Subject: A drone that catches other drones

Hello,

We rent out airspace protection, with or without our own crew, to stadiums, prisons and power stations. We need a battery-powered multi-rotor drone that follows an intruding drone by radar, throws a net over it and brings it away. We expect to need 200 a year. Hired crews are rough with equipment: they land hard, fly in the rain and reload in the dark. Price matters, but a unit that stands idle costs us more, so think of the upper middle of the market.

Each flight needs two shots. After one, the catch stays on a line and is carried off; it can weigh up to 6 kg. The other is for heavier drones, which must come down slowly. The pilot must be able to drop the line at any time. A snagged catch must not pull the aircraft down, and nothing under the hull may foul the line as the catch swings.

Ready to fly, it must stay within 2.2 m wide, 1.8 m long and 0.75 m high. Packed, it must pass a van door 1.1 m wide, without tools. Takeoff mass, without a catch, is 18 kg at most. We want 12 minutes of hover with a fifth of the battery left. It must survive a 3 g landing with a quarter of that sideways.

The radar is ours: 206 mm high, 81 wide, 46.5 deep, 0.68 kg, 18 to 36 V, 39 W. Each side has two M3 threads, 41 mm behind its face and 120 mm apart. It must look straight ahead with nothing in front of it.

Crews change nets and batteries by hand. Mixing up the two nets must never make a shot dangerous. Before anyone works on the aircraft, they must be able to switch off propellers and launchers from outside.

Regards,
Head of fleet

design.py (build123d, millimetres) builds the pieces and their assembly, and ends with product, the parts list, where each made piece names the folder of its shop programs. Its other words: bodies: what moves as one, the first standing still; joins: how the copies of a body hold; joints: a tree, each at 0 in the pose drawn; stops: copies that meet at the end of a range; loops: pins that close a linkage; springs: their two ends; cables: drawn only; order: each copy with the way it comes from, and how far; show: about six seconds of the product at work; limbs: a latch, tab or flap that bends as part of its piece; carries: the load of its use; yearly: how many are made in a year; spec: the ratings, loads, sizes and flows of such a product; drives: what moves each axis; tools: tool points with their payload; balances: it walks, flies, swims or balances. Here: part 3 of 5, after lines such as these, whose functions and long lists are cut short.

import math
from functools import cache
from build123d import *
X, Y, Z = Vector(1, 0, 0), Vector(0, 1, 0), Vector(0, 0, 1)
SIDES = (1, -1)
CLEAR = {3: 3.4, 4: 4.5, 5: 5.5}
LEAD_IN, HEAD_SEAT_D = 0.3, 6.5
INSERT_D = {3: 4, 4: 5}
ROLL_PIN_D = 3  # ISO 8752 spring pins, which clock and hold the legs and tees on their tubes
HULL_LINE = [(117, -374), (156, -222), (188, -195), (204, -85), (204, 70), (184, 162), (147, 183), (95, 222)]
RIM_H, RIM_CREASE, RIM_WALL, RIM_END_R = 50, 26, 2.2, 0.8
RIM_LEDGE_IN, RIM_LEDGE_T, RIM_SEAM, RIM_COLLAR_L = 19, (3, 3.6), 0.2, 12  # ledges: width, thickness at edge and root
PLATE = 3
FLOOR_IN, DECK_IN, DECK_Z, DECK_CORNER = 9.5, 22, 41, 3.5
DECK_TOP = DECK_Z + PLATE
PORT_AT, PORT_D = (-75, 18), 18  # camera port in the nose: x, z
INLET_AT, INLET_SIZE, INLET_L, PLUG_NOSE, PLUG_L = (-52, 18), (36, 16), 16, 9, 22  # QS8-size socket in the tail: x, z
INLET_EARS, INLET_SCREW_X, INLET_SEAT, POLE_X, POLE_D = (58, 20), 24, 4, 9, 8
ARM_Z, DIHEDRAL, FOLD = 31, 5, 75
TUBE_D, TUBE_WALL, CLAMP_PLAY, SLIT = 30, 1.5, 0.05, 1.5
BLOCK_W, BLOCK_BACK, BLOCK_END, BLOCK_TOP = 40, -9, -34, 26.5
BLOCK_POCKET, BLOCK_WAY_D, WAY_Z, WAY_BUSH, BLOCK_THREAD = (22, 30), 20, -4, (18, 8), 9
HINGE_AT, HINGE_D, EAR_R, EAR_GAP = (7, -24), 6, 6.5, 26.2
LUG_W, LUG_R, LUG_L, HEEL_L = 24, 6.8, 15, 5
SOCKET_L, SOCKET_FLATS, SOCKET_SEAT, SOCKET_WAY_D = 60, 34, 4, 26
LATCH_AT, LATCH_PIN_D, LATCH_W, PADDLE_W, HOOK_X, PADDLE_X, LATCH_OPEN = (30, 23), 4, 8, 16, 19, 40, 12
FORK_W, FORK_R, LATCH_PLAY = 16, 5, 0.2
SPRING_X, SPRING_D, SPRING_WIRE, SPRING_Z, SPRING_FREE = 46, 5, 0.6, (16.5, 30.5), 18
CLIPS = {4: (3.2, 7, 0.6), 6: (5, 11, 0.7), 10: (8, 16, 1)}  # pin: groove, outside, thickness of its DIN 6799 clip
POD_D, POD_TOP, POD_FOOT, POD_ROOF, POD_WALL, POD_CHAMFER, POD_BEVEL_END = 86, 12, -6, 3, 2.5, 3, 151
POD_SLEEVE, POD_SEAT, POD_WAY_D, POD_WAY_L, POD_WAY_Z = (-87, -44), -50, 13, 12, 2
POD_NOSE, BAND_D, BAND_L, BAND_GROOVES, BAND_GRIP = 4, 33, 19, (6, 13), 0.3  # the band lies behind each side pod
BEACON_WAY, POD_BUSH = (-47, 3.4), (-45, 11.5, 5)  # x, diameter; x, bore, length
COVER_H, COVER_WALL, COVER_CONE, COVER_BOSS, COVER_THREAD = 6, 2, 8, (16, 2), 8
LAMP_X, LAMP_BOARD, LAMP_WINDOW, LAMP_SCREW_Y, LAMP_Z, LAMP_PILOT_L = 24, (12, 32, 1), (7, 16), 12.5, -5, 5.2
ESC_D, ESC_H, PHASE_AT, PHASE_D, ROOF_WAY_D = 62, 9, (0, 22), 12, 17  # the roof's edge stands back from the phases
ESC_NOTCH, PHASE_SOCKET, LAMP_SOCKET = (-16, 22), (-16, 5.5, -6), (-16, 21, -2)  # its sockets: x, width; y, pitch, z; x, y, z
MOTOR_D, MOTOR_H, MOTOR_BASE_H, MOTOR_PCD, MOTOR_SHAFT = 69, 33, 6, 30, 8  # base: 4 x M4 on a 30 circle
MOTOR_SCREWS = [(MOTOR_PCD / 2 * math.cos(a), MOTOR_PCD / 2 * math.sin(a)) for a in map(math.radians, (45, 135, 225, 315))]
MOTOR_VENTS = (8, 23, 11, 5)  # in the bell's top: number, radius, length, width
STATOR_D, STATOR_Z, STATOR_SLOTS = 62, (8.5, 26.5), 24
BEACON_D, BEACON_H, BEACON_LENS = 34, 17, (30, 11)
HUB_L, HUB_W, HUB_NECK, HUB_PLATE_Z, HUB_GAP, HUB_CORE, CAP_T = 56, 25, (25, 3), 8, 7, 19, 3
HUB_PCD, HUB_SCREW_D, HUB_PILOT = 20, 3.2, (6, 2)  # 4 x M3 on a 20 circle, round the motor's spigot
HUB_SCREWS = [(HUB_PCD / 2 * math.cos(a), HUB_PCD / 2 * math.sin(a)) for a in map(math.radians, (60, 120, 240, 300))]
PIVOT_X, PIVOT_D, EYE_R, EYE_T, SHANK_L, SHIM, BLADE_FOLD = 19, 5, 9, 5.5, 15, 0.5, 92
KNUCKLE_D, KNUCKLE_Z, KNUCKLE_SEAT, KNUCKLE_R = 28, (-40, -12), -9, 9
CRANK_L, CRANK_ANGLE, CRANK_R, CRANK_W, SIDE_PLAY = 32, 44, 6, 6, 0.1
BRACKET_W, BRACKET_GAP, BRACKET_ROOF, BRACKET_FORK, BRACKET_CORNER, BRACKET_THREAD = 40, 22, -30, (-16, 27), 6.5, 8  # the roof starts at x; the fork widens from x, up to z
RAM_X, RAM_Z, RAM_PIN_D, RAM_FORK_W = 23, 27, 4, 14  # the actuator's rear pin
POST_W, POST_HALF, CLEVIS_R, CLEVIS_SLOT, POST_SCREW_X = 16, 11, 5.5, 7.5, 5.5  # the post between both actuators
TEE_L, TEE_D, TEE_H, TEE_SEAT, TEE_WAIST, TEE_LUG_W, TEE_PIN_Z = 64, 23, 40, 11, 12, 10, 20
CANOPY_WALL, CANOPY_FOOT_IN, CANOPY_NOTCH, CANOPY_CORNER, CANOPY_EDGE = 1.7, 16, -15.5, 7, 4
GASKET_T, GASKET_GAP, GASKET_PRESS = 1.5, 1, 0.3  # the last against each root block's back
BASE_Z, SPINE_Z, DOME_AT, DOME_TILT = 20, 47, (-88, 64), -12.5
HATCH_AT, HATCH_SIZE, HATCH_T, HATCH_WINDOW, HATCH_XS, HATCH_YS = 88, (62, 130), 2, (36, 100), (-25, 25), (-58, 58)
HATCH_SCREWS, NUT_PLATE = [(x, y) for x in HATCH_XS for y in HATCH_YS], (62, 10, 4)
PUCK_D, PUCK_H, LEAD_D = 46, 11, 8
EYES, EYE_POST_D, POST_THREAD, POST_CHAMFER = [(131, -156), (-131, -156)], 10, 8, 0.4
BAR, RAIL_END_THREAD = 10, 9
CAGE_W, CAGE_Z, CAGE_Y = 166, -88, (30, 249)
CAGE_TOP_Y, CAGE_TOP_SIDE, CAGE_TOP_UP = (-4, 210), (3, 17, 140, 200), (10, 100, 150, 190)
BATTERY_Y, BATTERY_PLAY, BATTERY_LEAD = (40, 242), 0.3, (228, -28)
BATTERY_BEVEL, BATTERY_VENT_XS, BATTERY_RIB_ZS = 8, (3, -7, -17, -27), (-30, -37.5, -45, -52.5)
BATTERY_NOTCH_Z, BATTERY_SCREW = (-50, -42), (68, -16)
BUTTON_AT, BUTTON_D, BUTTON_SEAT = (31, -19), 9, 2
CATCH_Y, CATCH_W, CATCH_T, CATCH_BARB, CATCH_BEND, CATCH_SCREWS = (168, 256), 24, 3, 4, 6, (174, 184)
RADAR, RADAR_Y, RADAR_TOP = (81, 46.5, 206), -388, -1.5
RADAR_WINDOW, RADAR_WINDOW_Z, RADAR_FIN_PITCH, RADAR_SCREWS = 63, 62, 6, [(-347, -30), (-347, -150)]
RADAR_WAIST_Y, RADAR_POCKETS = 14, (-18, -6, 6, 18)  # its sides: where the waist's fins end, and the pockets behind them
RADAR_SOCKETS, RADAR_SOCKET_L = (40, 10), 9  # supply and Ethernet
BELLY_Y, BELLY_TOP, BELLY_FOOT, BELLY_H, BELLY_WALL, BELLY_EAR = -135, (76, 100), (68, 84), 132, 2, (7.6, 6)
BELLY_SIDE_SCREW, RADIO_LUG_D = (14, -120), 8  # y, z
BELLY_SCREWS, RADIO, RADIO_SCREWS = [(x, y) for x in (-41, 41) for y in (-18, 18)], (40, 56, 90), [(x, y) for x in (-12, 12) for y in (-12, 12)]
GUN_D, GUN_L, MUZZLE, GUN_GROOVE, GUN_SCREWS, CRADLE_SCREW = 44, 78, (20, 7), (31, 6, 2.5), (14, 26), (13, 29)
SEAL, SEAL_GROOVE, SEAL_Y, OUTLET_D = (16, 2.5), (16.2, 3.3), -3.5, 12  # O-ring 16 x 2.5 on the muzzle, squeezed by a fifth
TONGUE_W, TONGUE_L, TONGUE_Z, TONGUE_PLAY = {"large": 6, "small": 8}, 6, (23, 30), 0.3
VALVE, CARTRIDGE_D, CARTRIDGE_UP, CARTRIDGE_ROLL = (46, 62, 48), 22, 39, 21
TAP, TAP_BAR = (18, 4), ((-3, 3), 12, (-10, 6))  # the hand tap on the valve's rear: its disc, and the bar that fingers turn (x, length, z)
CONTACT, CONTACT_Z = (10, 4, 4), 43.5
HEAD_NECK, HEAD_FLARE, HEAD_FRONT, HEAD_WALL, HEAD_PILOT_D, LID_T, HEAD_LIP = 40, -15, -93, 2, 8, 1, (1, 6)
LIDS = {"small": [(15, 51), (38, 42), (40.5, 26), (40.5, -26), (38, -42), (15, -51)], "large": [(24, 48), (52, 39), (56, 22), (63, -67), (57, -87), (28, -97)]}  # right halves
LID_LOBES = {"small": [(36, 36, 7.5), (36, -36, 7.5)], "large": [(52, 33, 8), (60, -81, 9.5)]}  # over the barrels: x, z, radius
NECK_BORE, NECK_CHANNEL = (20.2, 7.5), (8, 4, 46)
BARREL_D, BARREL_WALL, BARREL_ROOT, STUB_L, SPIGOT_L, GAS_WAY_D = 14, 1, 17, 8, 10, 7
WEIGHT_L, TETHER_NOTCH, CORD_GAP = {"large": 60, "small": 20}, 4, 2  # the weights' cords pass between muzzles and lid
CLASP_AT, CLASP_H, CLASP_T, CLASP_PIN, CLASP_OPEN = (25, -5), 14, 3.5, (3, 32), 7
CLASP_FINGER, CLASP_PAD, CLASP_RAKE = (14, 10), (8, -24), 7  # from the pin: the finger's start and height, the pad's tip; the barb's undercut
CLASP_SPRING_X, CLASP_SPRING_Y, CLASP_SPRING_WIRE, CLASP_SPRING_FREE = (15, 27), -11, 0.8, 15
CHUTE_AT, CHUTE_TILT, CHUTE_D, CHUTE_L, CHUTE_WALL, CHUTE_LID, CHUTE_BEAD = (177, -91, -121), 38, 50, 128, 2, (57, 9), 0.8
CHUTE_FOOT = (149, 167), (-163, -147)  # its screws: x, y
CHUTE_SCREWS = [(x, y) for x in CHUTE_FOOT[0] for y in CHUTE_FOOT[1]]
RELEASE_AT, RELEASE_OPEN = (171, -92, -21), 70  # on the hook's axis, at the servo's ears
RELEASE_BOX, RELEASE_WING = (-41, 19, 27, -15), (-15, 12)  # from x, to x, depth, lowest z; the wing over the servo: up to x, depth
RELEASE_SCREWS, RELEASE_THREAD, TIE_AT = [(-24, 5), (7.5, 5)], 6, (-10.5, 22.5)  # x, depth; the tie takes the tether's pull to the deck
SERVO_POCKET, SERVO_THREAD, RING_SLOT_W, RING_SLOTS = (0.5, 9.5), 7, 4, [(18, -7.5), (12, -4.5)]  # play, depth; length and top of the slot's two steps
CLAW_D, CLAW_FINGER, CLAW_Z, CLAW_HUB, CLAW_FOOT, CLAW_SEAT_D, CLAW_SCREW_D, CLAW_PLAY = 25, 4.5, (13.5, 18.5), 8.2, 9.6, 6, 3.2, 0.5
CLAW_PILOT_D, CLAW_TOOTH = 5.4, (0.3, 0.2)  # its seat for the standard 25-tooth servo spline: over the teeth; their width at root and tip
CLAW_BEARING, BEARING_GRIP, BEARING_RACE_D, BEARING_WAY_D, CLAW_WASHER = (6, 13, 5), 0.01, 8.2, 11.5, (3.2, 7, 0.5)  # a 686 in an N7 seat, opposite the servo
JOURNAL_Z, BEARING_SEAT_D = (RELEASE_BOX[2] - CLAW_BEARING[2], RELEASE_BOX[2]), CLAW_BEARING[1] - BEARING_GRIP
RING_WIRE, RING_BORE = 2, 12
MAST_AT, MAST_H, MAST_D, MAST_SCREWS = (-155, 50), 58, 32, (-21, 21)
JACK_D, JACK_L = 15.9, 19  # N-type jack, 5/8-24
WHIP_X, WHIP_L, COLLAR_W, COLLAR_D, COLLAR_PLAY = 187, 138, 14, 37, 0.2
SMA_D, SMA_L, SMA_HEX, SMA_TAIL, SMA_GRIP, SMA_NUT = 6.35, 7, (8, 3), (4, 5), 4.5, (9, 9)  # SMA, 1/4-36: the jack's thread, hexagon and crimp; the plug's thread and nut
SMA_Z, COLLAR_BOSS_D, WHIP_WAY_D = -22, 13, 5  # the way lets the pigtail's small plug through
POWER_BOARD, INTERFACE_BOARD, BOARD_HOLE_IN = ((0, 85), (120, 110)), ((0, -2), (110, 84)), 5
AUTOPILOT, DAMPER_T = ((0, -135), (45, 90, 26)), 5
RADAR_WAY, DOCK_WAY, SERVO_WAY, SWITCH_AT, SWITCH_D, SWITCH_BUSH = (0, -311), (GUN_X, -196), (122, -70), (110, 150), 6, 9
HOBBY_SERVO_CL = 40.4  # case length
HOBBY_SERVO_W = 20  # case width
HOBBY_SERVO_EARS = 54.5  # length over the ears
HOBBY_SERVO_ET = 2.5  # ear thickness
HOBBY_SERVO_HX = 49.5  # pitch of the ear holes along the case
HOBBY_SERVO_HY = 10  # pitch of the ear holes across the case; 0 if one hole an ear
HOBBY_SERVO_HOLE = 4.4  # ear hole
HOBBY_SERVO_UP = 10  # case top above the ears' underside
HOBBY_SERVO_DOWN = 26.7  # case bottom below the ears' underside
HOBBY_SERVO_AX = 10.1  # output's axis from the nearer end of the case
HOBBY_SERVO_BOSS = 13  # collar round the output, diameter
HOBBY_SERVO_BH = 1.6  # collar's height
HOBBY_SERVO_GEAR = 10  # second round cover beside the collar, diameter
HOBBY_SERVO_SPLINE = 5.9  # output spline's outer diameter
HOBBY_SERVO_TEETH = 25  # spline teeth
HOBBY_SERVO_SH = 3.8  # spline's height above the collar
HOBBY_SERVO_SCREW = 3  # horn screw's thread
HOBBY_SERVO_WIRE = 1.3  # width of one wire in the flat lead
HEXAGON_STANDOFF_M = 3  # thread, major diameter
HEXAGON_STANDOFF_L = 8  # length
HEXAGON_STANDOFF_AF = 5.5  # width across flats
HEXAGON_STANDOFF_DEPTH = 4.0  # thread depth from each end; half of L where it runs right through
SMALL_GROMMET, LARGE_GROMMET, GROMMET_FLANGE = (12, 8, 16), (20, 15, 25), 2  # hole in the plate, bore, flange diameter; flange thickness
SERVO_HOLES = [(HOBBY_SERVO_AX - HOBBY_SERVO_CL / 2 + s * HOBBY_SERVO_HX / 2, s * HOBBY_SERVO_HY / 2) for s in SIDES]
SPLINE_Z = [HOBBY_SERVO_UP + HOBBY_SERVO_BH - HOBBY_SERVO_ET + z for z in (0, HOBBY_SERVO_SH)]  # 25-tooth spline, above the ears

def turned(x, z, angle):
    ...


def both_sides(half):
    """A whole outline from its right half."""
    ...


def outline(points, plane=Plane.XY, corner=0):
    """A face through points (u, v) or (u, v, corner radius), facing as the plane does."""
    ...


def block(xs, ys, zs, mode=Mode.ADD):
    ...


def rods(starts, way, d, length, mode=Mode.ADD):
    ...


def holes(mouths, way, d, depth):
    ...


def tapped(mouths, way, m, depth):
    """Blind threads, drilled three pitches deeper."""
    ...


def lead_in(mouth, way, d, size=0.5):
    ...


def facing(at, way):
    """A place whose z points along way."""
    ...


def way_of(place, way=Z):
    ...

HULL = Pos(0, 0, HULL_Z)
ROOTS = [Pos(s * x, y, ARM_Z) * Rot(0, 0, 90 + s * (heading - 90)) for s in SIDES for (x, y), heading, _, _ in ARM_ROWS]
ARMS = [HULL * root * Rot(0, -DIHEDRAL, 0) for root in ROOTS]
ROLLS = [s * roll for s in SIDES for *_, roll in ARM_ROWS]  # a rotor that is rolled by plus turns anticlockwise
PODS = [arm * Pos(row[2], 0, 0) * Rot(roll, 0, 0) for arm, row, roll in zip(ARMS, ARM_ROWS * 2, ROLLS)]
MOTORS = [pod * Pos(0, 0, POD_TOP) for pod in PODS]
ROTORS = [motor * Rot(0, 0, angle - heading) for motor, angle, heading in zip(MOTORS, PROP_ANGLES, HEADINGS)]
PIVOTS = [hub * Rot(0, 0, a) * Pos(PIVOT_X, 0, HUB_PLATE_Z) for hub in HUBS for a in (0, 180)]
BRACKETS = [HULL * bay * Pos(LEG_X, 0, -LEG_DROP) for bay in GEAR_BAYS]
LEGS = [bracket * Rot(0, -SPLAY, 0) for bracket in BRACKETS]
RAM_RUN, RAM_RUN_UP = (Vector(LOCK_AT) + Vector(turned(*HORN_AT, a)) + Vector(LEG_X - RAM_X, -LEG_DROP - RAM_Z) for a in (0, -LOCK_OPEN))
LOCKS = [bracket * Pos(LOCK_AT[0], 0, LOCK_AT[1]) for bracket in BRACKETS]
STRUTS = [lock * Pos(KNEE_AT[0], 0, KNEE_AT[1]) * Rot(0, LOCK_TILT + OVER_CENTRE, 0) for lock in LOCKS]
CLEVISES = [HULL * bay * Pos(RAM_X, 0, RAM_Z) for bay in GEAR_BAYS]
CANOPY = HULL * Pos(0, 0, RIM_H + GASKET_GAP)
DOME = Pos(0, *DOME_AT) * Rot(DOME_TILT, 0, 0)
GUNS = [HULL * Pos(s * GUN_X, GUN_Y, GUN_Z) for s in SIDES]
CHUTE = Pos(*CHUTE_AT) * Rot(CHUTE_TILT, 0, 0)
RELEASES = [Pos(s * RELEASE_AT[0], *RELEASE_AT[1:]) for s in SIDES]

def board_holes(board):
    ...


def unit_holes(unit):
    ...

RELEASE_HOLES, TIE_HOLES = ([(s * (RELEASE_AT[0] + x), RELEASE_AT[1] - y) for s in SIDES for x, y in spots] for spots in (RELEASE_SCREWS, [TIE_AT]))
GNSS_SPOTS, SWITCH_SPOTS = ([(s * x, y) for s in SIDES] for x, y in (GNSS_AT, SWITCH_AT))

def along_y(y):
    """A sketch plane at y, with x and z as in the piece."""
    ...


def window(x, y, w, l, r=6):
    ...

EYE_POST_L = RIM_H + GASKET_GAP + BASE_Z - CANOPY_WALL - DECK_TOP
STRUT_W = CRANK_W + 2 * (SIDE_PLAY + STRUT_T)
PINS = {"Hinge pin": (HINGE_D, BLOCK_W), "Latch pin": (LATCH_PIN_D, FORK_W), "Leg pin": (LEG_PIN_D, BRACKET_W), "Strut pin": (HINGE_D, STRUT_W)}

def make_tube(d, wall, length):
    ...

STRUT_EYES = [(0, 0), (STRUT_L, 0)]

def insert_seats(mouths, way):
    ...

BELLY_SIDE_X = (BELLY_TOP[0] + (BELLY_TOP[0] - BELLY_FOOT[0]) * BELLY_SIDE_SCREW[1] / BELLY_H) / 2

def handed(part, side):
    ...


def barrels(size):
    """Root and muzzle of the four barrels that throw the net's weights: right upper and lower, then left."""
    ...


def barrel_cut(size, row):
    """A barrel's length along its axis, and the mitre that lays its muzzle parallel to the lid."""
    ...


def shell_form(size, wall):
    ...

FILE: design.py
def make_head_neck(size):
    """In the launcher's coordinates. It seals on the muzzle's O-ring and shares the gas among the barrels; its tongue fits the launcher's slot.
    At 40 bar the walls of its bore and stubs bear 7 MPa, and the roof of its channels 13."""
    (px, py), half, (bore, depth), width, reach = CLASP_AT, HEAD_NECK / 2, NECK_BORE, TONGUE_W[size], TONGUE_L
    with BuildPart() as neck:
        extrude(outline(window(0, 0, HEAD_NECK, HEAD_NECK, 6), along_y(0)), -HEAD_FLARE)
        rods([(0, HEAD_FLARE, 0)], -Y, HEAD_PILOT_D, HEAD_WALL)
        for root, muzzle in barrels(size):
            way = (muzzle - root).normalized()
            rods([root - way * STUB_L], way, BARREL_D, 2 * STUB_L)
            rods([root], way, BARREL_D - 2 * BARREL_WALL - 0.2, STUB_L + SPIGOT_L)
        for s in SIDES:
            for z in (CLASP_H / 2 + 0.3, -CLASP_H / 2 - 5.3):
                extrude(outline([(s * half, 0), (s * (px + 4), py + 4, 3.5), (s * (px + 4), py - 4, 3.5), (s * half, HEAD_FLARE + 1)], Plane.XY.offset(z)), 5)
        for s in SIDES[:2 if size == "small" else 1]:  # the small head's second tongue keeps it off the strong launcher upside down too
            extrude(outline(both_sides([(width / 2, -reach), (width / 2, reach - 1.5), (width / 2 - 1, reach)]), Plane.XY.offset(s * TONGUE_Z[0])), s * (TONGUE_Z[1] - TONGUE_Z[0]))
            block((-width / 2, width / 2), (-reach, 0), (s * half, s * TONGUE_Z[0]))
        holes([(s * px, py, -half) for s in SIDES], Z, CLASP_PIN[0] + 0.1, HEAD_NECK)
        for s in SIDES:
            holes([(s * CLASP_SPRING_X[0], CLASP_SPRING_Y, 0)], X * s, SPRING_D + 0.6, half - CLASP_SPRING_X[0])
        holes([(0, 0, 0)], -Y, bore, depth)
        lead_in((0, 0, 0), -Y, bore, 0.8)
        with BuildSketch(along_y(-depth)):
            for angle in (45, -45):
                SlotOverall(NECK_CHANNEL[2], NECK_CHANNEL[0], rotation=angle)
        extrude(amount=NECK_CHANNEL[1], mode=Mode.SUBTRACT)
        for root, muzzle in barrels(size):
            way = (muzzle - root).normalized()
            holes([root - way * (STUB_L - 2)], way, GAS_WAY_D, 2 * STUB_L + SPIGOT_L)
    return neck.part


def make_barrel(size, row):
    length, mitre = barrel_cut(size, row)
    with BuildPart() as barrel:
        add(make_tube(BARREL_D, BARREL_WALL, length + BARREL_D))
        split(bisect_by=Plane(Pos(length, 0, 0) * Rot(0, 0, -mitre) * Location(Plane.YZ)), keep=Keep.BOTTOM)
    return barrel.part


def make_head_lid(size):
    with BuildPart() as lid:
        with BuildSketch():
            add(outline(both_sides(LIDS[size]), corner=6))
            for x, z, r in LID_LOBES[size]:
                with Locations((x, z), (-x, z)):
                    Circle(r)
        extrude(amount=LID_T)
    return lid.part


def make_head_clasp():
    """A sprung rocker, origin on its pin. Its undercut barb lies on the floor of the launcher's groove; a squeeze on both pads lifts the barbs, until the tails meet the neck."""
    (px, py), (groove_y, groove_w, deep), (pad_x, pad_y), (start, high) = CLASP_AT, GUN_GROOVE, CLASP_PAD, CLASP_FINGER
    body, neck, face, tail_y = GUN_D / 2 - px, HEAD_NECK / 2 - px, groove_y - py + 0.15, HEAD_FLARE - py + 0.5
    inner, rake, swing = body + 2.2, math.tan(math.radians(CLASP_RAKE)), math.radians(CLASP_OPEN)
    tail = ((neck - tail_y * math.sin(swing)) / math.cos(swing), tail_y)
    barb = [(inner, face + (inner - body) * rake, 2.1), (body - deep, face - deep * rake), (body - deep, face + 2), (inner + 2, face + 11), (inner + 2 + CLASP_T, face + 10, 1)]
    with BuildPart() as clasp:
        extrude(outline([tail, (neck + 0.3, 0), (neck + 0.3, 4.5), (inner, 8, 2.1), *barb, (inner + CLASP_T, face, 6), (inner + CLASP_T, 10, 6), (4.5, 4, 6), (5, tail_y, 6),
                         (pad_x + 3, pad_y + 1.5, 1), (pad_x, pad_y, 1), (-1, tail_y, 2.1)]), CLASP_H / 2, both=True)
        for s in SIDES:
            block((-CLASP_H, CLASP_H), (start, 2 * face), (s * high / 2, s * CLASP_H), Mode.SUBTRACT)
        holes([(0, 0, -CLASP_H)], Z, CLASP_PIN[0] + 0.05, 2 * CLASP_H)
        holes([(CLASP_SPRING_X[1] - px, CLASP_SPRING_Y - py, 0)], -X, SPRING_D + 0.6, CLASP_H)
    return clasp.part


# ---------------------------------------------------------------- parachute tube, tether release, antenna mounts
def chute_form(wall):
    r = CHUTE_D / 2 - wall
    bead = [] if wall else [(r + CHUTE_BEAD, 1.5), (r, 3)]
    return outline([(0, 0), (r, 0), *bead, (r, CHUTE_L - wall, 12 - wall), (0, CHUTE_L - wall)], Plane(CHUTE * Rot(90, 0, 0)))


def make_chute_tube():
    """In the hull's coordinates; its mouth points down and aft."""
    axis, (inner, x), (y0, y1) = Axis(CHUTE.position, way_of(CHUTE)), *CHUTE_FOOT
    with BuildPart() as tube:
        revolve(chute_form(0), axis)
        extrude(outline([(y0 - 6, 0), (y0 - 6, -12), (y0 + 8, -30), (y1 + 16, -34), (y1 + 6, 0)], Plane.YZ.offset(x)), 6, both=True)
        extrude(outline([(inner - 5, 0), (inner - 5, -8, 2), (x - 6, -14), (x, -14), (x, 0)], along_y(y1 + 5)), y1 - y0 + 10)
        revolve(chute_form(CHUTE_WALL), axis, mode=Mode.SUBTRACT)
        insert_seats(CHUTE_SCREWS, -Z)
    return tube.part


def make_chute_lid():
    """Origin at the tube's mouth; a rubber cap that stretches over the bead until the tether pulls it off."""
    (d, h), r = CHUTE_LID, CHUTE_D / 2
    with BuildPart() as lid:
        revolve(outline([(2.5, -2), (d / 2, -2, 2), (d / 2, h - 2, 1), (r + CHUTE_BEAD + 0.2, h - 2), (r + 0.2, 4), (r + 0.2, 3), (r + CHUTE_BEAD + 0.3, 1.5), (r + CHUTE_BEAD + 0.3, 0), (2.5, 0)], Plane.XZ), Axis.Z)
    return lid.part


def make_release_housing(side):
    """Origin on the claw's axis at the servo's ears. The tether's ring goes up the slot and hangs on the claw, which turns clear of the bore, in a ball bearing."""
    (x0, x1, depth, low), top, (play, pocket) = RELEASE_BOX, -RELEASE_AT[2], SERVO_POCKET
    with BuildPart() as housing:
        extrude(outline([(x0, top), (x0, low, 3), (x1, low, 3), (x1, top - 6), (x1 - 4, top)], along_y(0)), depth)
        block((x0, RELEASE_WING[0]), (-RELEASE_WING[1], -depth), (low, top), Mode.SUBTRACT)
        extrude(outline(window(HOBBY_SERVO_AX - HOBBY_SERVO_CL / 2, 0, HOBBY_SERVO_CL + 2 * play, HOBBY_SERVO_W + 2 * play, 2.1), along_y(0)), pocket, mode=Mode.SUBTRACT)
        holes([(0, 0, 0)], -Y, CLAW_D + CLAW_PLAY, CLAW_Z[1] + 0.5)
        holes([(0, 0, 0)], -Y, BEARING_WAY_D, depth)
        holes([(0, -depth, 0)], Y, BEARING_SEAT_D, CLAW_BEARING[2])
        lead_in((0, -depth, 0), Y, BEARING_SEAT_D, LEAD_IN)
        for length, z in RING_SLOTS:
            with BuildSketch(Plane.XY.offset(low)):
                with Locations((0, -sum(CLAW_Z) / 2)):
                    SlotOverall(length, RING_SLOT_W, rotation=90)
            extrude(amount=z - low, mode=Mode.SUBTRACT)
        tapped([(x, 0, z * side) for x, z in SERVO_HOLES], -Y, 3, SERVO_THREAD)
        tapped([(x, -y, top) for x, y in RELEASE_SCREWS], -Z, 4, RELEASE_THREAD)
        holes([(TIE_AT[0], -TIE_AT[1], low)], Z, CLEAR[4], top - low)
    return handed(housing.part, side)


CLAW_FLANK = [(d / 2, w / 2) for d, w in zip((CLAW_SEAT_D, CLAW_PILOT_D), CLAW_TOOTH)]
CLAW_SPLINE = [turned(x, s * y, 360 * k / HOBBY_SERVO_TEETH) for k in range(HOBBY_SERVO_TEETH) for s in (-1, 1) for x, y in CLAW_FLANK[::-s]]


def make_release_claw():
    """In the servo's coordinates, shut: the finger lies across -y and is concentric with the axis."""
    gap = (CLAW_HUB / 2, CLAW_D / 2 - CLAW_FINGER)
    with BuildPart() as claw:
        with BuildSketch(Plane.XY.offset(CLAW_Z[0])):
            Circle(CLAW_D / 2)
            SlotArc(Edge.make_circle(sum(gap) / 2, start_angle=250, end_angle=350), gap[1] - gap[0], mode=Mode.SUBTRACT)
            add(outline([(0, 0), turned(CLAW_D, 0, 305), turned(CLAW_D, 0, 20)]), mode=Mode.SUBTRACT)
            Circle(CLAW_HUB / 2)
        extrude(amount=CLAW_Z[1] - CLAW_Z[0])
        rods([(0, 0, CLAW_FOOT)], Z, CLAW_HUB, JOURNAL_Z[0] - CLAW_FOOT)
        rods([(0, 0, JOURNAL_Z[0])], Z, CLAW_BEARING[0], CLAW_BEARING[2])
        chamfer(claw.edges().group_by(Axis.Z)[-1], LEAD_IN)
        extrude(outline(CLAW_SPLINE, Plane.XY.offset(CLAW_FOOT)), SPLINE_Z[1] - CLAW_FOOT, mode=Mode.SUBTRACT)
        holes([(0, 0, 0)], Z, CLAW_SCREW_D, JOURNAL_Z[1])
    return claw.part


def make_antenna_mount():
    """Origin on the hull's underside."""
    with BuildPart() as mount:
        extrude(outline(window(0, 0, 14, 2 * MAST_SCREWS[1] + 10, 6)), -9)
        rods([(0, 0, 0)], -Z, MAST_D, MAST_H)
        fillet(mount.edges().group_by(Axis.Z)[0], 2)
        holes([(0, 0, 0)], -Z, MAST_D - 5, MAST_H - PLATE)
        holes([(0, 0, 0)], -Z, JACK_D + 0.3, MAST_H)
        insert_seats([(0, y) for y in MAST_SCREWS], -Z)
    return mount.part


def make_whip_collar():
    """Origin on the arm's axis. The jack goes in from below, pigtail first, and a hexagon holds it against the whip's nut."""
    top = COLLAR_D / 2 + 3.5
    with BuildPart() as collar:
        rods([(-COLLAR_W / 2, 0, 0)], X, COLLAR_D, COLLAR_W)
        extrude(outline([(-COLLAR_W / 2, 0), (COLLAR_W / 2, 0), (COLLAR_W / 2, top + 4, 4), (-COLLAR_W / 2, top + 4, 4)], Plane.XZ), TEE_LUG_W / 2, both=True)
        rods([(0, 0, 0)], -Z, COLLAR_BOSS_D, -SMA_Z)
        holes([(-COLLAR_W, 0, 0)], X, TUBE_D + COLLAR_PLAY, 2 * COLLAR_W)
        block((-COLLAR_W, COLLAR_W), (-SLIT / 2, SLIT / 2), (0, 2 * top), Mode.SUBTRACT)
        holes([(0, -TEE_LUG_W, top)], Y, CLEAR[3], 2 * TEE_LUG_W)
        key_socket(SMA_Z + SMA_HEX[1], SMA_HEX[0] + 0.5, SMA_HEX[1])
        holes([(0, 0, 0)], -Z, WHIP_WAY_D, -SMA_Z)
    return collar.part


def make_damper_pad():
    with BuildPart() as pad:
        extrude(outline(window(0, 0, AUTOPILOT[1][0] - 4, AUTOPILOT[1][1] - 6, 4)), DAMPER_T)
    return pad.part


# ---------------------------------------------------------------- bought parts
SCREW_HEADS = {"ISO4762": {3: (5.5, 3, 2.5), 4: (7, 4, 3)}, "ISO7380": {3: (5.7, 1.65, 2), 4: (7.6, 2.2, 2.5)}, "TAPPING": {2.2: (4, 1.6, 1.2), 2.9: (5.5, 2.4, 1.6)}}  # across, high, key
LOCK_NUT, SWITCH_NUT = (3, 5.5, 2.4, 1.6), (SWITCH_D, 10, 3)
PIVOT_L, PIVOT_THREAD, PIVOT_HEAD, SHIM_D = HUB_GAP + CAP_T, 5, (9, 1.5), 14


def key_socket(z, across, depth):
    with BuildSketch(Plane.XY.offset(z)) as key:
        RegularPolygon(across / 2, 6, major_radius=False)
    extrude(key.sketch, -depth, mode=Mode.SUBTRACT)


@cache
def make_screw(name):
    standard, size = name.split()
    d, length = (float(v) for v in size.lstrip("M").split("x"))
    across, high, key = SCREW_HEADS[standard][d]
    crown = [(across / 2, high - 0.3), (across / 2 - 0.3, high)] if standard == "ISO4762" else [(across / 2, high * 0.2), (across * 0.42, high * 0.62), (across * 0.24, high)]
    with BuildPart() as screw:
        revolve(outline([(0, -length), (d / 2 - 0.35, -length), (d / 2, 0.35 - length), (d / 2, 0), (across / 2, 0), *crown, (0, high)], Plane.XZ), Axis.Z)
        key_socket(high, key, high * 0.55)
    return screw.part


def make_ring(bore, outside, thickness):
    with BuildPart() as ring:
        with BuildSketch():
            Circle(outside / 2)
            Circle(bore / 2, mode=Mode.SUBTRACT)
        extrude(amount=thickness)
    return ring.part


def make_nut(m, flats, high, collar=0):
    with BuildPart() as nut:
        with BuildSketch():
            RegularPolygon(flats / 2, 6, major_radius=False)
        extrude(amount=high)
        if collar:
            rods([(0, 0, high)], Z, flats - 0.3, collar)
        holes([(0, 0)], Z, m, high + collar)
    return nut.part


def make_insert(m, length):
    with BuildPart() as insert:
        rods([(0, 0, 0)], -Z, INSERT_D[m], length)
        holes([(0, 0, 0)], -Z, m, length)
    return insert.part


def make_clip(d):
    groove, outside, thickness = CLIPS[d]
    with BuildPart() as clip:
        add(make_ring(groove, outside, thickness))
        block((0, outside), (-0.42 * groove, 0.42 * groove), (0, thickness), Mode.SUBTRACT)
    return clip.part


def make_bush(bore, outside, length, flange):
    with BuildPart() as bush:
        rods([(0, 0, 0)], Z, *flange)
        rods([(0, 0, 0)], -Z, outside, length - flange[1])
        holes([(0, 0, -length)], Z, bore + 0.04, 2 * length)
    return bush.part


def make_roll_pin(length):
    """As driven home: it runs down from z = 0."""
    r, wall = ROLL_PIN_D / 2, 0.6
    with BuildPart() as pin:
        revolve(outline([(r - wall, 0), (r - 0.2, 0), (r, -wall), (r, wall - length), (r - 0.2, -length), (r - wall, -length)], Plane.XZ), Axis.Z)
        block((-0.18, 0.18), (-r, 0), (-length, 0), Mode.SUBTRACT)
    return pin.part


def make_torus(bore, wire):
    with BuildPart() as torus:
        Torus((bore + wire) / 2, wire / 2)
    return torus.part


def make_dowel(d, length):
    with BuildPart() as dowel:
        rods([(0, 0, 0)], Z, d, length)
        chamfer(dowel.edges().filter_by(GeomType.CIRCLE), 0.4)
    return dowel.part


def make_pivot_screw():
    with BuildPart() as screw:
        rods([(0, 0, PIVOT_L)], Z, *PIVOT_HEAD)
        chamfer(screw.edges().group_by(Axis.Z)[-1], 0.4)
        rods([(0, 0, 0)], Z, PIVOT_D - 0.02, PIVOT_L)
        rods([(0, 0, 0)], -Z, 4, PIVOT_THREAD)
        key_socket(PIVOT_L + PIVOT_HEAD[1], 2.5, 2)
    return screw.part


def make_eye_bolt():
    with BuildPart() as eye:
        with Locations(Pos(0, 0, 14.5) * Rot(0, 90, 0)):
            Torus(6.2, 1.9)
        with Locations((0, 0, 4.5)):
            Cone(5, 3, 9)
        rods([(0, 0, 0)], -Z, 4, 8)
    return eye.part


MOTOR_BEARING, MOTOR_BEARING_ZS = (MOTOR_SHAFT, 16, 5), (1, 21)  # 688


def make_motor_base():
    top = MOTOR_BEARING_ZS[1] + MOTOR_BEARING[2]
    with BuildPart() as base:
        rods([(0, 0, 0)], Z, MOTOR_D - 1, MOTOR_BASE_H)
        rods([(0, 0, 0)], Z, 22, top)
        holes([(0, 0, z) for z in MOTOR_BEARING_ZS], Z, *MOTOR_BEARING[1:])
        holes([(0, 0)], Z, MOTOR_SHAFT + 4, top)
        holes(MOTOR_SCREWS, Z, 4, MOTOR_BASE_H)
        holes([PHASE_AT], Z, PHASE_D, MOTOR_BASE_H)
    return base.part


def make_motor_stator():
    with BuildPart() as stator:
        with BuildSketch(Plane.XY.offset(STATOR_Z[0])):
            Circle(STATOR_D / 2)
            Circle(11, mode=Mode.SUBTRACT)
            with PolarLocations(STATOR_D / 2, STATOR_SLOTS, 7.5):
                Rectangle(18, 1.4, mode=Mode.SUBTRACT)
        extrude(amount=STATOR_Z[1] - STATOR_Z[0])
    return stator.part


def make_motor_bell():
    r, foot, air = MOTOR_D / 2, MOTOR_BASE_H + 0.6, STATOR_D / 2 + 0.4
    grooves = [p for z in (foot + 3, MOTOR_H - 5) for p in ((r, z), (r - 0.4, z), (r - 0.4, z + 0.8), (r, z + 0.8))]
    with BuildPart() as bell:
        revolve(outline([(0, 0.5), (MOTOR_SHAFT / 2 - 0.02, 0.5), (MOTOR_SHAFT / 2 - 0.02, MOTOR_H - 6), (13, MOTOR_H - 6), (15, MOTOR_H - 3), (air, MOTOR_H - 3), (air, foot), (r, foot), *grooves,
                         (r, MOTOR_H - 2), (r - 2, MOTOR_H), (HUB_PILOT[0] / 2 - 0.02, MOTOR_H), (HUB_PILOT[0] / 2 - 0.02, MOTOR_H + HUB_PILOT[1]), (0, MOTOR_H + HUB_PILOT[1])], Plane.XZ), Axis.Z)
        holes([(x, y, MOTOR_H) for x, y in HUB_SCREWS], -Z, 3, 6)
        with BuildSketch(Plane.XY.offset(MOTOR_H)):
            with PolarLocations(MOTOR_VENTS[1], MOTOR_VENTS[0]):
                SlotOverall(*MOTOR_VENTS[2:], rotation=90)
        extrude(amount=-3, mode=Mode.SUBTRACT)
    return bell.part


def make_controller():
    """The arm's lead plugs into its notch with 4 mm bullets, which pass the pod's bush one by one; phases and lamp plug in underneath, where the cover comes off."""
    (y, pitch, z), (lamp_x, lamp_y, lamp_z) = PHASE_SOCKET, LAMP_SOCKET
    with BuildPart() as esc:
        rods([(0, 0, 0)], -Z, ESC_D, ESC_H)
        block((-ESC_D, ESC_NOTCH[0]), (-ESC_NOTCH[1] / 2, ESC_NOTCH[1] / 2), (-ESC_H, 0), Mode.SUBTRACT)
        block((-1.5 * pitch, 1.5 * pitch), (y - 10, y), (z - pitch / 2 - ESC_H, -ESC_H))
        block((lamp_x - 5, lamp_x), (lamp_y - 2.5, lamp_y + 2.5), (2 * lamp_z - ESC_H, -ESC_H))
        holes(MOTOR_SCREWS, -Z, CLEAR[4], ESC_H)
        holes([PHASE_AT], -Z, PHASE_D, ESC_H)
    return esc.part


def make_beacon():
    """Origin under the pod cover's boss."""
    with BuildPart() as beacon:
        rods([(0, 0, 0)], -Z, BEACON_D, BEACON_H)
        with PolarLocations(BEACON_D / 2, 8, 22.5):
            Box(3, 3, 2 * BEACON_H, mode=Mode.SUBTRACT)
        holes([(0, 0, 0)], -Z, 4, 8)
    return beacon.part


def make_beacon_lens():
    with BuildPart() as lens:
        rods([(0, 0, 0)], -Z, *BEACON_LENS)
        fillet(lens.edges().group_by(Axis.Z)[0], 3)
        with PolarLocations(BEACON_LENS[0] / 2 + 1, 16):  # flutes
            Cylinder(1.8, 2 * BEACON_LENS[1] - 7, mode=Mode.SUBTRACT)
    return lens.part


def make_pod_band():
    with BuildPart() as band:
        add(make_ring(TUBE_D - BAND_GRIP, BAND_D, BAND_L))
        with Locations(*[(0, 0, z) for z in BAND_GROOVES]):
            add(make_ring(BAND_D - 1, BAND_D + 1, 1), mode=Mode.SUBTRACT)
    return band.part


RAM_L, RAM_ROD_D, RAM_ROD_L, RAM_TUBE, RAM_MOTOR_Y, RAM_FORK_L = RAM_RUN.length, 9, 50, (12, 60), 19, 18


def make_actuator():
    """Origin on the rear pin, x toward the rod."""
    side, end = RAM_TUBE
    with BuildPart() as case:
        extrude(outline([(-4.5, -4.5, 4.4), (11, -4.5), (11, 4.5), (-4.5, 4.5, 4.4)], Plane.XZ), CRANK_W / 2, both=True)
        extrude(outline(window(RAM_MOTOR_Y / 2, 0, RAM_MOTOR_Y + 17, 17, 7), Plane.YZ.offset(10)), 12)
        block((22, end), (-side / 2, side / 2), (-side / 2, side / 2))
        rods([(22, RAM_MOTOR_Y, 0)], X, 16, 26)
        holes([(12, 0, 0)], X, RAM_ROD_D + 0.1, end)
        holes([(0, -CRANK_W, 0)], Y, RAM_PIN_D + 0.05, 2 * CRANK_W)
    return case.part


def make_actuator_rod():
    """Origin on the fork's pin."""
    with BuildPart() as rod:
        rods([(1 - RAM_FORK_L, 0, 0)], -X, RAM_ROD_D, RAM_ROD_L)
        extrude(outline([(-RAM_FORK_L, -4.5), (4.5, -4.5, 4.4), (4.5, 4.5, 4.4), (-RAM_FORK_L, 4.5)], Plane.XZ), RAM_FORK_W / 2, both=True)
        block((2.5 - RAM_FORK_L, 5), (-CRANK_W / 2 - SIDE_PLAY, CRANK_W / 2 + SIDE_PLAY), (-5, 5), Mode.SUBTRACT)
        holes([(0, -RAM_FORK_W, 0)], Y, RAM_PIN_D + 0.05, 2 * RAM_FORK_W)
    return rod.part


def make_hobby_servo_case():
    mid = HOBBY_SERVO_AX - HOBBY_SERVO_CL / 2
    with BuildPart() as case:
        with Locations((mid, 0, (HOBBY_SERVO_UP - HOBBY_SERVO_DOWN) / 2)):
            Box(HOBBY_SERVO_CL, HOBBY_SERVO_W, HOBBY_SERVO_UP + HOBBY_SERVO_DOWN)
        fillet(case.edges().filter_by(Axis.Z), HOBBY_SERVO_W * 0.05)
        for z in (HOBBY_SERVO_UP - 0.28 * (HOBBY_SERVO_UP + HOBBY_SERVO_DOWN) * 0.5, 0.25 * HOBBY_SERVO_UP - 0.75 * HOBBY_SERVO_DOWN):  # seams between lid, middle and floor
            with BuildSketch(Plane.XY.offset(z)):
                with Locations((mid, 0)):
                    Rectangle(HOBBY_SERVO_CL + 1, HOBBY_SERVO_W + 1)
                    Rectangle(HOBBY_SERVO_CL - 0.5, HOBBY_SERVO_W - 0.5, mode=Mode.SUBTRACT)
            extrude(amount=0.25, mode=Mode.SUBTRACT)
        with BuildSketch():
            with Locations((mid, 0)):
                RectangleRounded(HOBBY_SERVO_EARS, HOBBY_SERVO_W, HOBBY_SERVO_W * 0.08)
                with Locations(*[(x, y) for x in (-HOBBY_SERVO_HX / 2, HOBBY_SERVO_HX / 2) for y in (-HOBBY_SERVO_HY / 2, HOBBY_SERVO_HY / 2)]):
                    Circle(HOBBY_SERVO_HOLE / 2, mode=Mode.SUBTRACT)
        extrude(amount=HOBBY_SERVO_ET)
        with Locations((0, 0, HOBBY_SERVO_UP + HOBBY_SERVO_BH / 2)):
            Cylinder(HOBBY_SERVO_BOSS / 2, HOBBY_SERVO_BH)
        with Locations((-HOBBY_SERVO_BOSS / 2 - HOBBY_SERVO_GEAR * 0.15, 0, HOBBY_SERVO_UP + HOBBY_SERVO_BH / 2)):
            Cylinder(HOBBY_SERVO_GEAR / 2, HOBBY_SERVO_BH)
        with Locations((0, 0, HOBBY_SERVO_UP + HOBBY_SERVO_BH)):
            Hole(HOBBY_SERVO_SPLINE / 2 + 0.2, 2)
        with Locations((HOBBY_SERVO_AX, 0, 4 - HOBBY_SERVO_DOWN)):
            Box(3, 3 * HOBBY_SERVO_WIRE + 0.6, HOBBY_SERVO_WIRE + 0.6, mode=Mode.SUBTRACT)  # where the lead comes out
    return case.part


def make_hobby_servo_output():
    low, top = HOBBY_SERVO_UP + HOBBY_SERVO_BH - 2, HOBBY_SERVO_UP + HOBBY_SERVO_BH + HOBBY_SERVO_SH
    with BuildPart() as output:
        with Locations((0, 0, (low + top) / 2)):
            Cylinder(HOBBY_SERVO_SPLINE / 2, top - low)
        with Locations((0, 0, top - HOBBY_SERVO_SH / 2 + 0.2)):
            with PolarLocations(HOBBY_SERVO_SPLINE / 2, HOBBY_SERVO_TEETH):
                Box(0.1 * HOBBY_SERVO_SPLINE, 1.3 * HOBBY_SERVO_SPLINE / HOBBY_SERVO_TEETH, HOBBY_SERVO_SH - 0.4, mode=Mode.SUBTRACT)  # between the teeth
        with Locations((0, 0, top)):
            Hole(HOBBY_SERVO_SCREW / 2, HOBBY_SERVO_SH + 1)
    return output.part


def make_hexagon_standoff_standoff():
    up = (Align.CENTER, Align.CENTER, Align.MIN)
    with BuildPart() as standoff:
        Cylinder(0.59 * HEXAGON_STANDOFF_AF, HEXAGON_STANDOFF_L, align=up)
        chamfer(standoff.edges().filter_by(GeomType.CIRCLE), 0.08 * HEXAGON_STANDOFF_AF)  # turned ends, which cut the hexagon's corners
        with BuildSketch():
            RegularPolygon(HEXAGON_STANDOFF_AF / 2, 6, major_radius=False, rotation=30)
        extrude(amount=HEXAGON_STANDOFF_L, mode=Mode.INTERSECT)
        with Locations((0, 0, 0), (0, 0, HEXAGON_STANDOFF_L - HEXAGON_STANDOFF_DEPTH)):
            Cylinder(HEXAGON_STANDOFF_M / 2, HEXAGON_STANDOFF_DEPTH, align=up, mode=Mode.SUBTRACT)  # threads, at their major diameter
    return standoff.part


def make_grommet(hole, bore, flange):
    """z = 0 on the plate's top."""
    with BuildPart() as grommet:
        with Locations((0, 0, GROMMET_FLANGE / 2), (0, 0, -PLATE - GROMMET_FLANGE / 2)):
            Cylinder(flange / 2, GROMMET_FLANGE)
        fillet(grommet.edges(), 0.8)
        rods([(0, 0, 0)], -Z, hole, PLATE)
        holes([(0, 0, GROMMET_FLANGE)], -Z, bore, PLATE + 2 * GROMMET_FLANGE)
        fillet(grommet.edges().filter_by(GeomType.CIRCLE).filter_by(lambda e: abs(e.radius - bore / 2) < 0.01), 0.4)
    return grommet.part


def make_toggle():
    """Origin on the panel's face."""
    with BuildPart() as switch:
        block((-6.5, 6.5), (-6, 6), (-13, -PLATE))
        with Locations((0, 0, -15.5)):
            with GridLocations(4.5, 4.5, 3, 2):
                Box(1, 0.8, 5)
        rods([(0, 0, -PLATE)], Z, SWITCH_D, SWITCH_BUSH)
        rods([(0, 0, 0)], Z, 3, 15)
        fillet(switch.edges().group_by(Axis.Z)[-1], 1.3)
    return switch.part


def radar_window(z, y):
    half, cut = RADAR_WINDOW / 2, 6
    return outline([(x, v + z, 3) for x, v in both_sides([(half - cut, -half), (half, cut - half), (half, half - cut), (half - cut, half)])], along_y(y))


def make_radar():
    """Origin in the middle of its face."""
    w, depth, high = RADAR
    with BuildPart() as radar:
        extrude(outline(window(0, 0, w, high, 8), along_y(depth)), depth)
        chamfer(radar.edges().group_by(Axis.Y)[0], 1.5)
        for y, length in ((4, 10), (24, 15)):  # two rows of fins down each side, with a rib between
            with Locations(*[(s * w / 2, y, t * (28 + k * RADAR_FIN_PITCH)) for s in SIDES for t in SIDES for k in range(12)]):
                Box(6, length, 3, mode=Mode.SUBTRACT)
        with Locations(*[(k * RADAR_FIN_PITCH, depth / 2 - 8, t * high / 2) for t in SIDES for k in range(-5, 6)]):
            Box(3, depth - 14, 6, mode=Mode.SUBTRACT)
        for k in range(-3, 4):  # fins across the waist
            extrude(outline([(-w, -1), (w, -1), *both_sides([(w, RADAR_WAIST_Y), (w / 2 - 4, RADAR_WAIST_Y), (w / 2 - 4, 5)])], Plane.XY.offset(k * 6.6)), 1.7, both=True, mode=Mode.SUBTRACT)
        with Locations(*[(s * w / 2, RADAR_WAIST_Y + 12, z) for s in SIDES for z in RADAR_POCKETS]):
            Box(8, 16, 8, mode=Mode.SUBTRACT)
        for t in SIDES:
            extrude(radar_window(t * RADAR_WINDOW_Z, 2.5), 2.5, mode=Mode.SUBTRACT)
        for s in SIDES:
            holes([(s * w / 2, y - RADAR_Y, z - RADAR_TOP + high / 2) for y, z in RADAR_SCREWS], X * -s, 3, 8)
        rods([(0, depth, z) for z in RADAR_SOCKETS], Y, 14, RADAR_SOCKET_L)
    return radar.part


def make_radar_window():
    with BuildPart() as pane:
        extrude(radar_window(0, 2.5), 1.5)
    return pane.part


def make_launcher_body():
    r, (y, w, deep), (muzzle, length), (floor, seal_w) = GUN_D / 2, GUN_GROOVE, MUZZLE, SEAL_GROOVE
    seat = [(d / 2, SEAL_Y + s * seal_w / 2) for d, s in ((muzzle, -1), (floor, -1), (floor, 1), (muzzle, 1))]
    groove = [(r, y), (r - deep, y - deep * math.tan(math.radians(CLASP_RAKE))), (r - deep, y + w), (r, y + w)]
    with BuildPart() as body:
        revolve(outline([(0, -length), (muzzle / 2 - 0.6, -length), (muzzle / 2, 0.6 - length), *seat, (muzzle / 2, 0), (r - 2, 0), (r, 3), *groove, (r, GUN_L), (0, GUN_L)]), Axis.Y)
        holes([(0, -length, 0)], Y, OUTLET_D, 2 * length)
        holes([(0, y, r) for y in GUN_SCREWS], -Z, 4, 8)
    return body.part


def make_launcher_valve():
    w, length, high = VALVE
    with BuildPart() as valve:
        extrude(outline(window(0, -2, w, high, 10), along_y(GUN_L + length)), length)
        chamfer(valve.edges().group_by(Axis.Y)[-1], 3)
        rods([(-w / 2 - 2, GUN_L + length - 20, -4)], X, 24, w + 4)
        rods([(0, GUN_L + length, -2)], Y, *TAP)
        block(TAP_BAR[0], (GUN_L + length, GUN_L + length + TAP_BAR[1]), TAP_BAR[2])
    return valve.part

def make_cartridge_socket():
    """Origin on the cartridge's axis, above the valve's front."""
    with BuildPart() as socket:
        rods([(0, 0, 0)], Y, CARTRIDGE_D + 5, 46)
        chamfer(socket.edges().filter_by(GeomType.CIRCLE), 1.5)
        block((-8, 8), (2, 30), (0, VALVE[2] / 2 - 2 - CARTRIDGE_UP * math.cos(math.radians(CARTRIDGE_ROLL))))
        holes([(0, 4, 0)], Y, CARTRIDGE_D, 46)
    return socket.part


def make_cartridge():
    r = CARTRIDGE_D / 2
    with BuildPart() as cartridge:
        revolve(outline([(0, 4), (4.75, 4), (4.75, 13), (r, 22, 6), (r, 76, 10), (0, 76)]), Axis.Y)
    return cartridge.part


def make_contact():
    with BuildPart() as contact:
        Box(*CONTACT)
    return contact.part


def make_net(size):
    with BuildPart() as net:
        add(shell_form(size, HEAD_WALL + 0.2))
    return net.part


def make_net_weight(size):
    bore, length = BARREL_D - 2 * BARREL_WALL, WEIGHT_L[size]
    with BuildPart() as weight:
        rods([(0, 0, 0)], X, bore - 0.6, length)
        fillet(weight.edges().filter_by(GeomType.CIRCLE), 2)
        rods([(3, 0, 0), (length - 4, 0, 0)], X, bore + 0.4, 1)  # two lips seal and grip: 1.4 of rubber over the steel core, squeezed by 0.2
    return weight.part


def make_parachute():
    with BuildPart() as pack:
        rods([(0, 0, 0)], Z, CHUTE_D - 2 * CHUTE_WALL - 0.2, CHUTE_L - CHUTE_WALL - 0.2)
        fillet(pack.edges().group_by(Axis.Z)[-1], 11)
    return pack.part


def make_battery():
    """In the hull's coordinates: it runs between the cage's four rails."""
    (y0, y1), wide, narrow = BATTERY_Y, CAGE_W / 2 - BATTERY_PLAY, CAGE_W / 2 - BAR - BATTERY_PLAY
    low, step, top = CAGE_Z + PLATE, CAGE_Z + PLATE + BAR + BATTERY_PLAY, -BAR - BATTERY_PLAY
    with BuildPart() as battery:
        extrude(outline(both_sides([(narrow, low, 2), (narrow, step), (wide, step, 2), (wide, top, 3)]), along_y(y1)), y1 - y0)
        for s in SIDES:  # the end cap stands proud of the case
            block((s * wide, s * (wide - 4)), (y0 + 12, CAGE_TOP_Y[1]), (step + 6, top - 6), Mode.SUBTRACT)
            extrude(outline([(s * wide, y1), (s * (wide - BATTERY_BEVEL), y1), (s * wide, y1 - BATTERY_BEVEL)]), CAGE_Z, mode=Mode.SUBTRACT)
            block((s * wide, s * (wide - BATTERY_BEVEL - 2)), (y1 - 14, y1), BATTERY_NOTCH_Z, Mode.SUBTRACT)
            holes([(s * BATTERY_SCREW[0], y1, BATTERY_SCREW[1])], -Y, 5, 1)  # the end cap's screws
            for z in BATTERY_RIB_ZS:
                block((s * wide, s * (wide - 5.5)), (y0 + 18, y0 + 80), (z - 1, z + 1), Mode.SUBTRACT)
        block((-54, 54), (y1 - 12, y1), (-68, -48), Mode.SUBTRACT)  # finger grip
        for x in BATTERY_VENT_XS:
            block((x - 2.5, x + 2.5), (y1 - 2, y1), (-79, -71), Mode.SUBTRACT)
        holes([(BUTTON_AT[0], y1, BUTTON_AT[1])], -Y, BUTTON_D, BUTTON_SEAT)
        block((-CATCH_W / 2, CATCH_W / 2), (y0, y1 - 20), (low, low + 5), Mode.SUBTRACT)  # passes over the catch's screws
        for z in (-30, -38, -46):
            block((-wide, wide), (y0, y0 + 1), (z, z + 1.5), Mode.SUBTRACT)
    return battery.part


def plug_section(inside, y):
    w, h = (size / 2 - inside for size in INLET_SIZE)
    return outline([(-w, -h, 1), (w, -h, 4 - inside), (w, h, 4 - inside), (-w, h, 1)], along_y(y))


POLES = [(s * POLE_X, 0, 0) for s in SIDES]


def make_inlet():
    """Origin on its mouth, as is the plug's. Its ears lie behind the panel's collar."""
    with BuildPart() as inlet:
        extrude(plug_section(0, 0), INLET_L)
        extrude(outline(window(0, 0, INLET_EARS[0], INLET_SIZE[1] - 4, 3), along_y(-RIM_COLLAR_L)), INLET_L - RIM_COLLAR_L)
        extrude(plug_section(1, 0), PLUG_NOSE, mode=Mode.SUBTRACT)
        rods([(x, -PLUG_NOSE, z) for x, _, z in POLES], Y, POLE_D, PLUG_NOSE - 1)
        holes([(s * INLET_SCREW_X, 0, 0) for s in SIDES], -Y, 3, INLET_L)
    return inlet.part


def make_plug():
    with BuildPart() as plug:
        extrude(plug_section(0, 0), -PLUG_L)
        extrude(plug_section(1.1, 0), PLUG_NOSE)
        holes(POLES, -Y, POLE_D - 0.02, PLUG_NOSE)
    return plug.part


def make_unit(size, screws=None):
    """A cased unit with M3 threads underneath and fins on top."""
    w, l, h = size
    with BuildPart() as unit:
        extrude(outline(window(0, 0, w, l, 3)), h)
        with Locations((0, 0, h)):
            with GridLocations(6, 1, int(w / 6) - 1, 1):
                Box(3, l - 8, 5, mode=Mode.SUBTRACT)
        holes(screws or unit_holes(((0, 0), size)), Z, 3, 7)
    return unit.part


RADIO_LUGS = [(s * (BELLY_SIDE_X - BELLY_WALL - 0.15), BELLY_SIDE_SCREW[0], BELLY_SIDE_SCREW[1] + BELLY_H - PLATE) for s in SIDES]


def make_radio():
    with BuildPart() as radio:
        add(make_unit(RADIO, RADIO_SCREWS))
        for s, lug in zip(SIDES, RADIO_LUGS):
            rods([lug], X * -s, RADIO_LUG_D, abs(lug[0]) - RADIO[0] / 2 + 1)
            holes([lug], X * -s, 3, 8)
    return radio.part


def make_autopilot():
    w, l, h = AUTOPILOT[1]
    with BuildPart() as autopilot:
        extrude(outline(window(0, 0, w, l, 4)), h / 2)
        extrude(outline(window(0, 0, w - 6, w - 6, 3)), h)
    return autopilot.part


def make_puck(m=0):
    with BuildPart() as puck:
        rods([(0, 0, 0)], Z, PUCK_D, PUCK_H)
        fillet(puck.edges().group_by(Axis.Z)[-1], 5)
        if m:
            rods([(0, 0, 0)], -Z, m, 6)
    return puck.part


def make_camera():
    """Origin on its lens, which looks along -y."""
    with BuildPart() as camera:
        rods([(0, 0, 0)], Y, PORT_D, 30)
        chamfer(camera.edges().group_by(Axis.Y)[0], 1)
        holes([(0, 0, 0)], Y, PORT_D - 6, 0.6)
    return camera.part


def make_antenna_jack():
    with BuildPart() as jack:
        rods([(0, 0, 0)], -Z, 19, JACK_L)
        rods([(0, 0, 0)], Z, JACK_D, PLATE + 6)
        holes([(0, 0, -JACK_L)], Z, JACK_D, 8)
        with PolarLocations(9.5, 16):
            Box(1, 1, 24, align=(Align.CENTER, Align.CENTER, Align.MAX), mode=Mode.SUBTRACT)
    return jack.part


def make_whip_jack():
    """Origin on the collar's underside, where its thread stands out."""
    with BuildPart() as jack:
        add(make_nut(1, *SMA_HEX))
        rods([(0, 0, 0)], Z, SMA_TAIL[0], SMA_HEX[1] + SMA_TAIL[1])
        rods([(0, 0, 0)], -Z, SMA_D, SMA_L)
    return jack.part


def make_whip_antenna():
    """Origin on the mouth of its nut, which fingers turn."""
    with BuildPart() as whip:
        add(make_rod_antenna(4, WHIP_L, 1))
        rods([(0, 0, 0)], -Z, *SMA_NUT)
        with PolarLocations(SMA_NUT[0] / 2, 12):
            Box(0.8, 0.8, 2 * SMA_GRIP + 4, mode=Mode.SUBTRACT)
        holes([(0, 0, -SMA_GRIP)], Z, SMA_D, 3 * SMA_GRIP)
    return whip.part


def make_rod_antenna(d, length, stud):
    with BuildPart() as antenna:
        rods([(0, 0, 0)], -Z, d, length)
        fillet(antenna.edges().group_by(Axis.Z)[0], d / 5)
        rods([(0, 0, 0)], Z, stud, 7)
    return antenna.part


# ---------------------------------------------------------------- where each copy sits
def on(places, *offsets):
    return [place * offset for place in places for offset in offsets]


def heads(points, z, way):
    return [HULL * facing((x, y, z), way) for x, y in points]


def flanks(points, half_width):
    """Screws into both sides of the aircraft, at y and z."""
    return [HULL * facing((s * half_width, y, z), X * s) for s in SIDES for y, z in points]


def cheeks(half_width):
    """A plate that is drawn flat, stood on each side."""
    return [HULL * Location(Plane.YZ.offset(x)) for x in (half_width, -half_width - PLATE)]


def across(at, half_width):
    return facing((at[0], half_width, at[1]), Y)


def faces_of(at, half_width):
    return [facing((at[0], s * half_width, at[1]), Y * s) for s in SIDES]


def clips(pins, d, grip):
    return on(pins, Pos(0, 0, -grip - 0.12 - CLIPS[d][2]))


COVERS = on(PODS, Pos(0, 0, POD_FOOT))
BEACONS = on(COVERS[1::3], Pos(0, 0, -COVER_H - COVER_BOSS[1]))
BLADES = on(PIVOTS, Pos(0, 0, SHIM + EYE_T / 2))
TURNS = [[k for k in range(12) if ROLLS[k // 2] * hand > 0] for hand in SIDES]
CLAWS = [HULL * release * Location(Plane.XZ) for release in RELEASES]
RING = CLAWS[1] * Pos(0, CLAW_FINGER - CLAW_D / 2 - math.sqrt(RING_BORE ** 2 - (CLAW_Z[1] - CLAW_Z[0]) ** 2) / 2, sum(CLAW_Z) / 2) * Rot(0, 90, 0)
COLLAR = ARMS[1] * Pos(WHIP_X, 0, 0)
MAST = HULL * Pos(*MAST_AT)
BELLY = HULL * Pos(0, BELLY_Y)
RADAR_AT = HULL * Pos(0, RADAR_Y, RADAR_TOP - RADAR[2] / 2)
HATCH = CANOPY * Pos(0, HATCH_AT, SPINE_Z + GASKET_GAP)
INLET = HULL * Pos(INLET_AT[0], HULL_LINE[-1][1], INLET_AT[1])
CARTRIDGES = [gun * Pos(s * CARTRIDGE_UP * math.sin(math.radians(CARTRIDGE_ROLL)), GUN_L, CARTRIDGE_UP * math.cos(math.radians(CARTRIDGE_ROLL))) for gun, s in zip(GUNS, SIDES)]
CLASPS = on(GUNS, Pos(*CLASP_AT), Rot(0, 180, 0) * Pos(*CLASP_AT))
BARRELS = [gun * Location(Plane(a, x_dir=b - a, z_dir=(b - a).cross(Y))) * Pos(STUB_L, 0, 0) for size, gun in zip(("large", "small"), GUNS) for a, b in barrels(size)]
WEIGHTS = on(BARRELS, Pos(SPIGOT_L + 1, 0, 0))
BOARDS = [HULL * Pos(*board[0], z + HEXAGON_STANDOFF_L) for board, z in ((POWER_BOARD, PLATE), (INTERFACE_BOARD, DECK_TOP))]
POSTS = [*heads(board_holes(POWER_BOARD), PLATE, Z), *heads(board_holes(INTERFACE_BOARD), DECK_TOP, Z)]
PIN_PLACES = {  # the lock levers turn on hinge pins and the actuators on latch pins
    "Hinge pin": [arm * faces_of(HINGE_AT, BLOCK_W / 2)[k // 3] for k, arm in enumerate(ARMS)] + on(LOCKS, across((0, 0), BRACKET_W / 2)),
    "Latch pin": on(ARMS, across(LATCH_AT, FORK_W / 2)) + on(CLEVISES, across((0, 0), POST_W / 2)), "Leg pin": on(BRACKETS, across((0, 0), BRACKET_W / 2)),
    "Strut pin": [strut * faces_of(eye, STRUT_W / 2)[1 - k] for k, strut in enumerate(STRUTS) for eye in STRUT_EYES]}
ARM_NAMES = [f"{side} {station}" for side in ("right", "left") for station in ("front", "side", "rear")]
ARM_TUBE_NAMES = [f"{name.capitalize()} arm tube" for name in ARM_NAMES]
PLACES = {
    "Floor plate": [HULL], "Deck plate": [HULL * Pos(0, 0, DECK_Z)], "Root block": [HULL * root for root in ROOTS],
    **{f"{side} {panel} panel": [HULL] for side in ("Right", "Left") for panel in ("nose", "fore", "aft")}, "Tail panel": [HULL],
    "Canopy": [CANOPY], "Canopy gasket": [HULL * Pos(0, 0, RIM_H - (GASKET_T - GASKET_GAP) / 2)], "Hatch": [HATCH], "Hatch gasket": [HATCH * Pos(0, 0, -(GASKET_T + GASKET_GAP) / 2)], "Antenna cap": [CANOPY * DOME], "Right ridge strip": [CANOPY], "Left ridge strip": [CANOPY],
    "Eye post": heads(EYES, DECK_TOP, Z), "Eye bolt": heads(EYES, DECK_TOP + EYE_POST_L + CANOPY_WALL, Z), "Antenna post": heads(GNSS_SPOTS, DECK_TOP, Z), "Tie post": heads(TIE_HOLES, PLATE, Z),
    "Root dam": [HULL * root * Pos(0, 0, DECK_TOP - ARM_Z) for root in ROOTS], "Nut plate": on([HATCH], *[Pos(0, y, -GASKET_GAP - CANOPY_WALL - NUT_PLATE[2] / 2) for y in HATCH_YS]),
    "Pod bush": on(PODS, facing((POD_BUSH[0], 0, POD_WAY_Z), X)), "Cable bush": [HULL * root * facing((BLOCK_BACK, 0, WAY_Z), X) for root in ROOTS], "Arm socket": ARMS, "Arm latch": ARMS, "Latch spring": on(ARMS, Pos(SPRING_X, 0, SPRING_Z[0])), **PIN_PLACES,
    "Hinge bush": on(ARMS, *faces_of(HINGE_AT, LUG_W / 2)), "Leg bush": on(LEGS, *faces_of((0, 0), KNUCKLE_D / 2)),
    **{name.replace("pin", "clip"): clips(PIN_PLACES[name], *PINS[name]) for name in PINS},
    **{name: [arm * Pos(SOCKET_SEAT, 0, 0)] for name, arm in zip(ARM_TUBE_NAMES, ARMS)}, "Pod band": on(PODS[1::3], facing((POD_SLEEVE[0], 0, 0), -X)),
    "Motor pod": PODS, "Pod cover": COVERS, "Lamp board": on(PODS, Pos(LAMP_X, 0, LAMP_Z + LAMP_BOARD[2]) * Rot(0, 180, 0)), "Lamp lens": on(COVERS, Pos(LAMP_X, 0, -COVER_H - 1)),
    "Motor controller": on(MOTORS, Pos(0, 0, -POD_ROOF)), "Motor base": MOTORS, "Motor stator": MOTORS, "Motor bearing": on(MOTORS, *[Pos(0, 0, z) for z in MOTOR_BEARING_ZS]), "Motor bell": ROTORS,
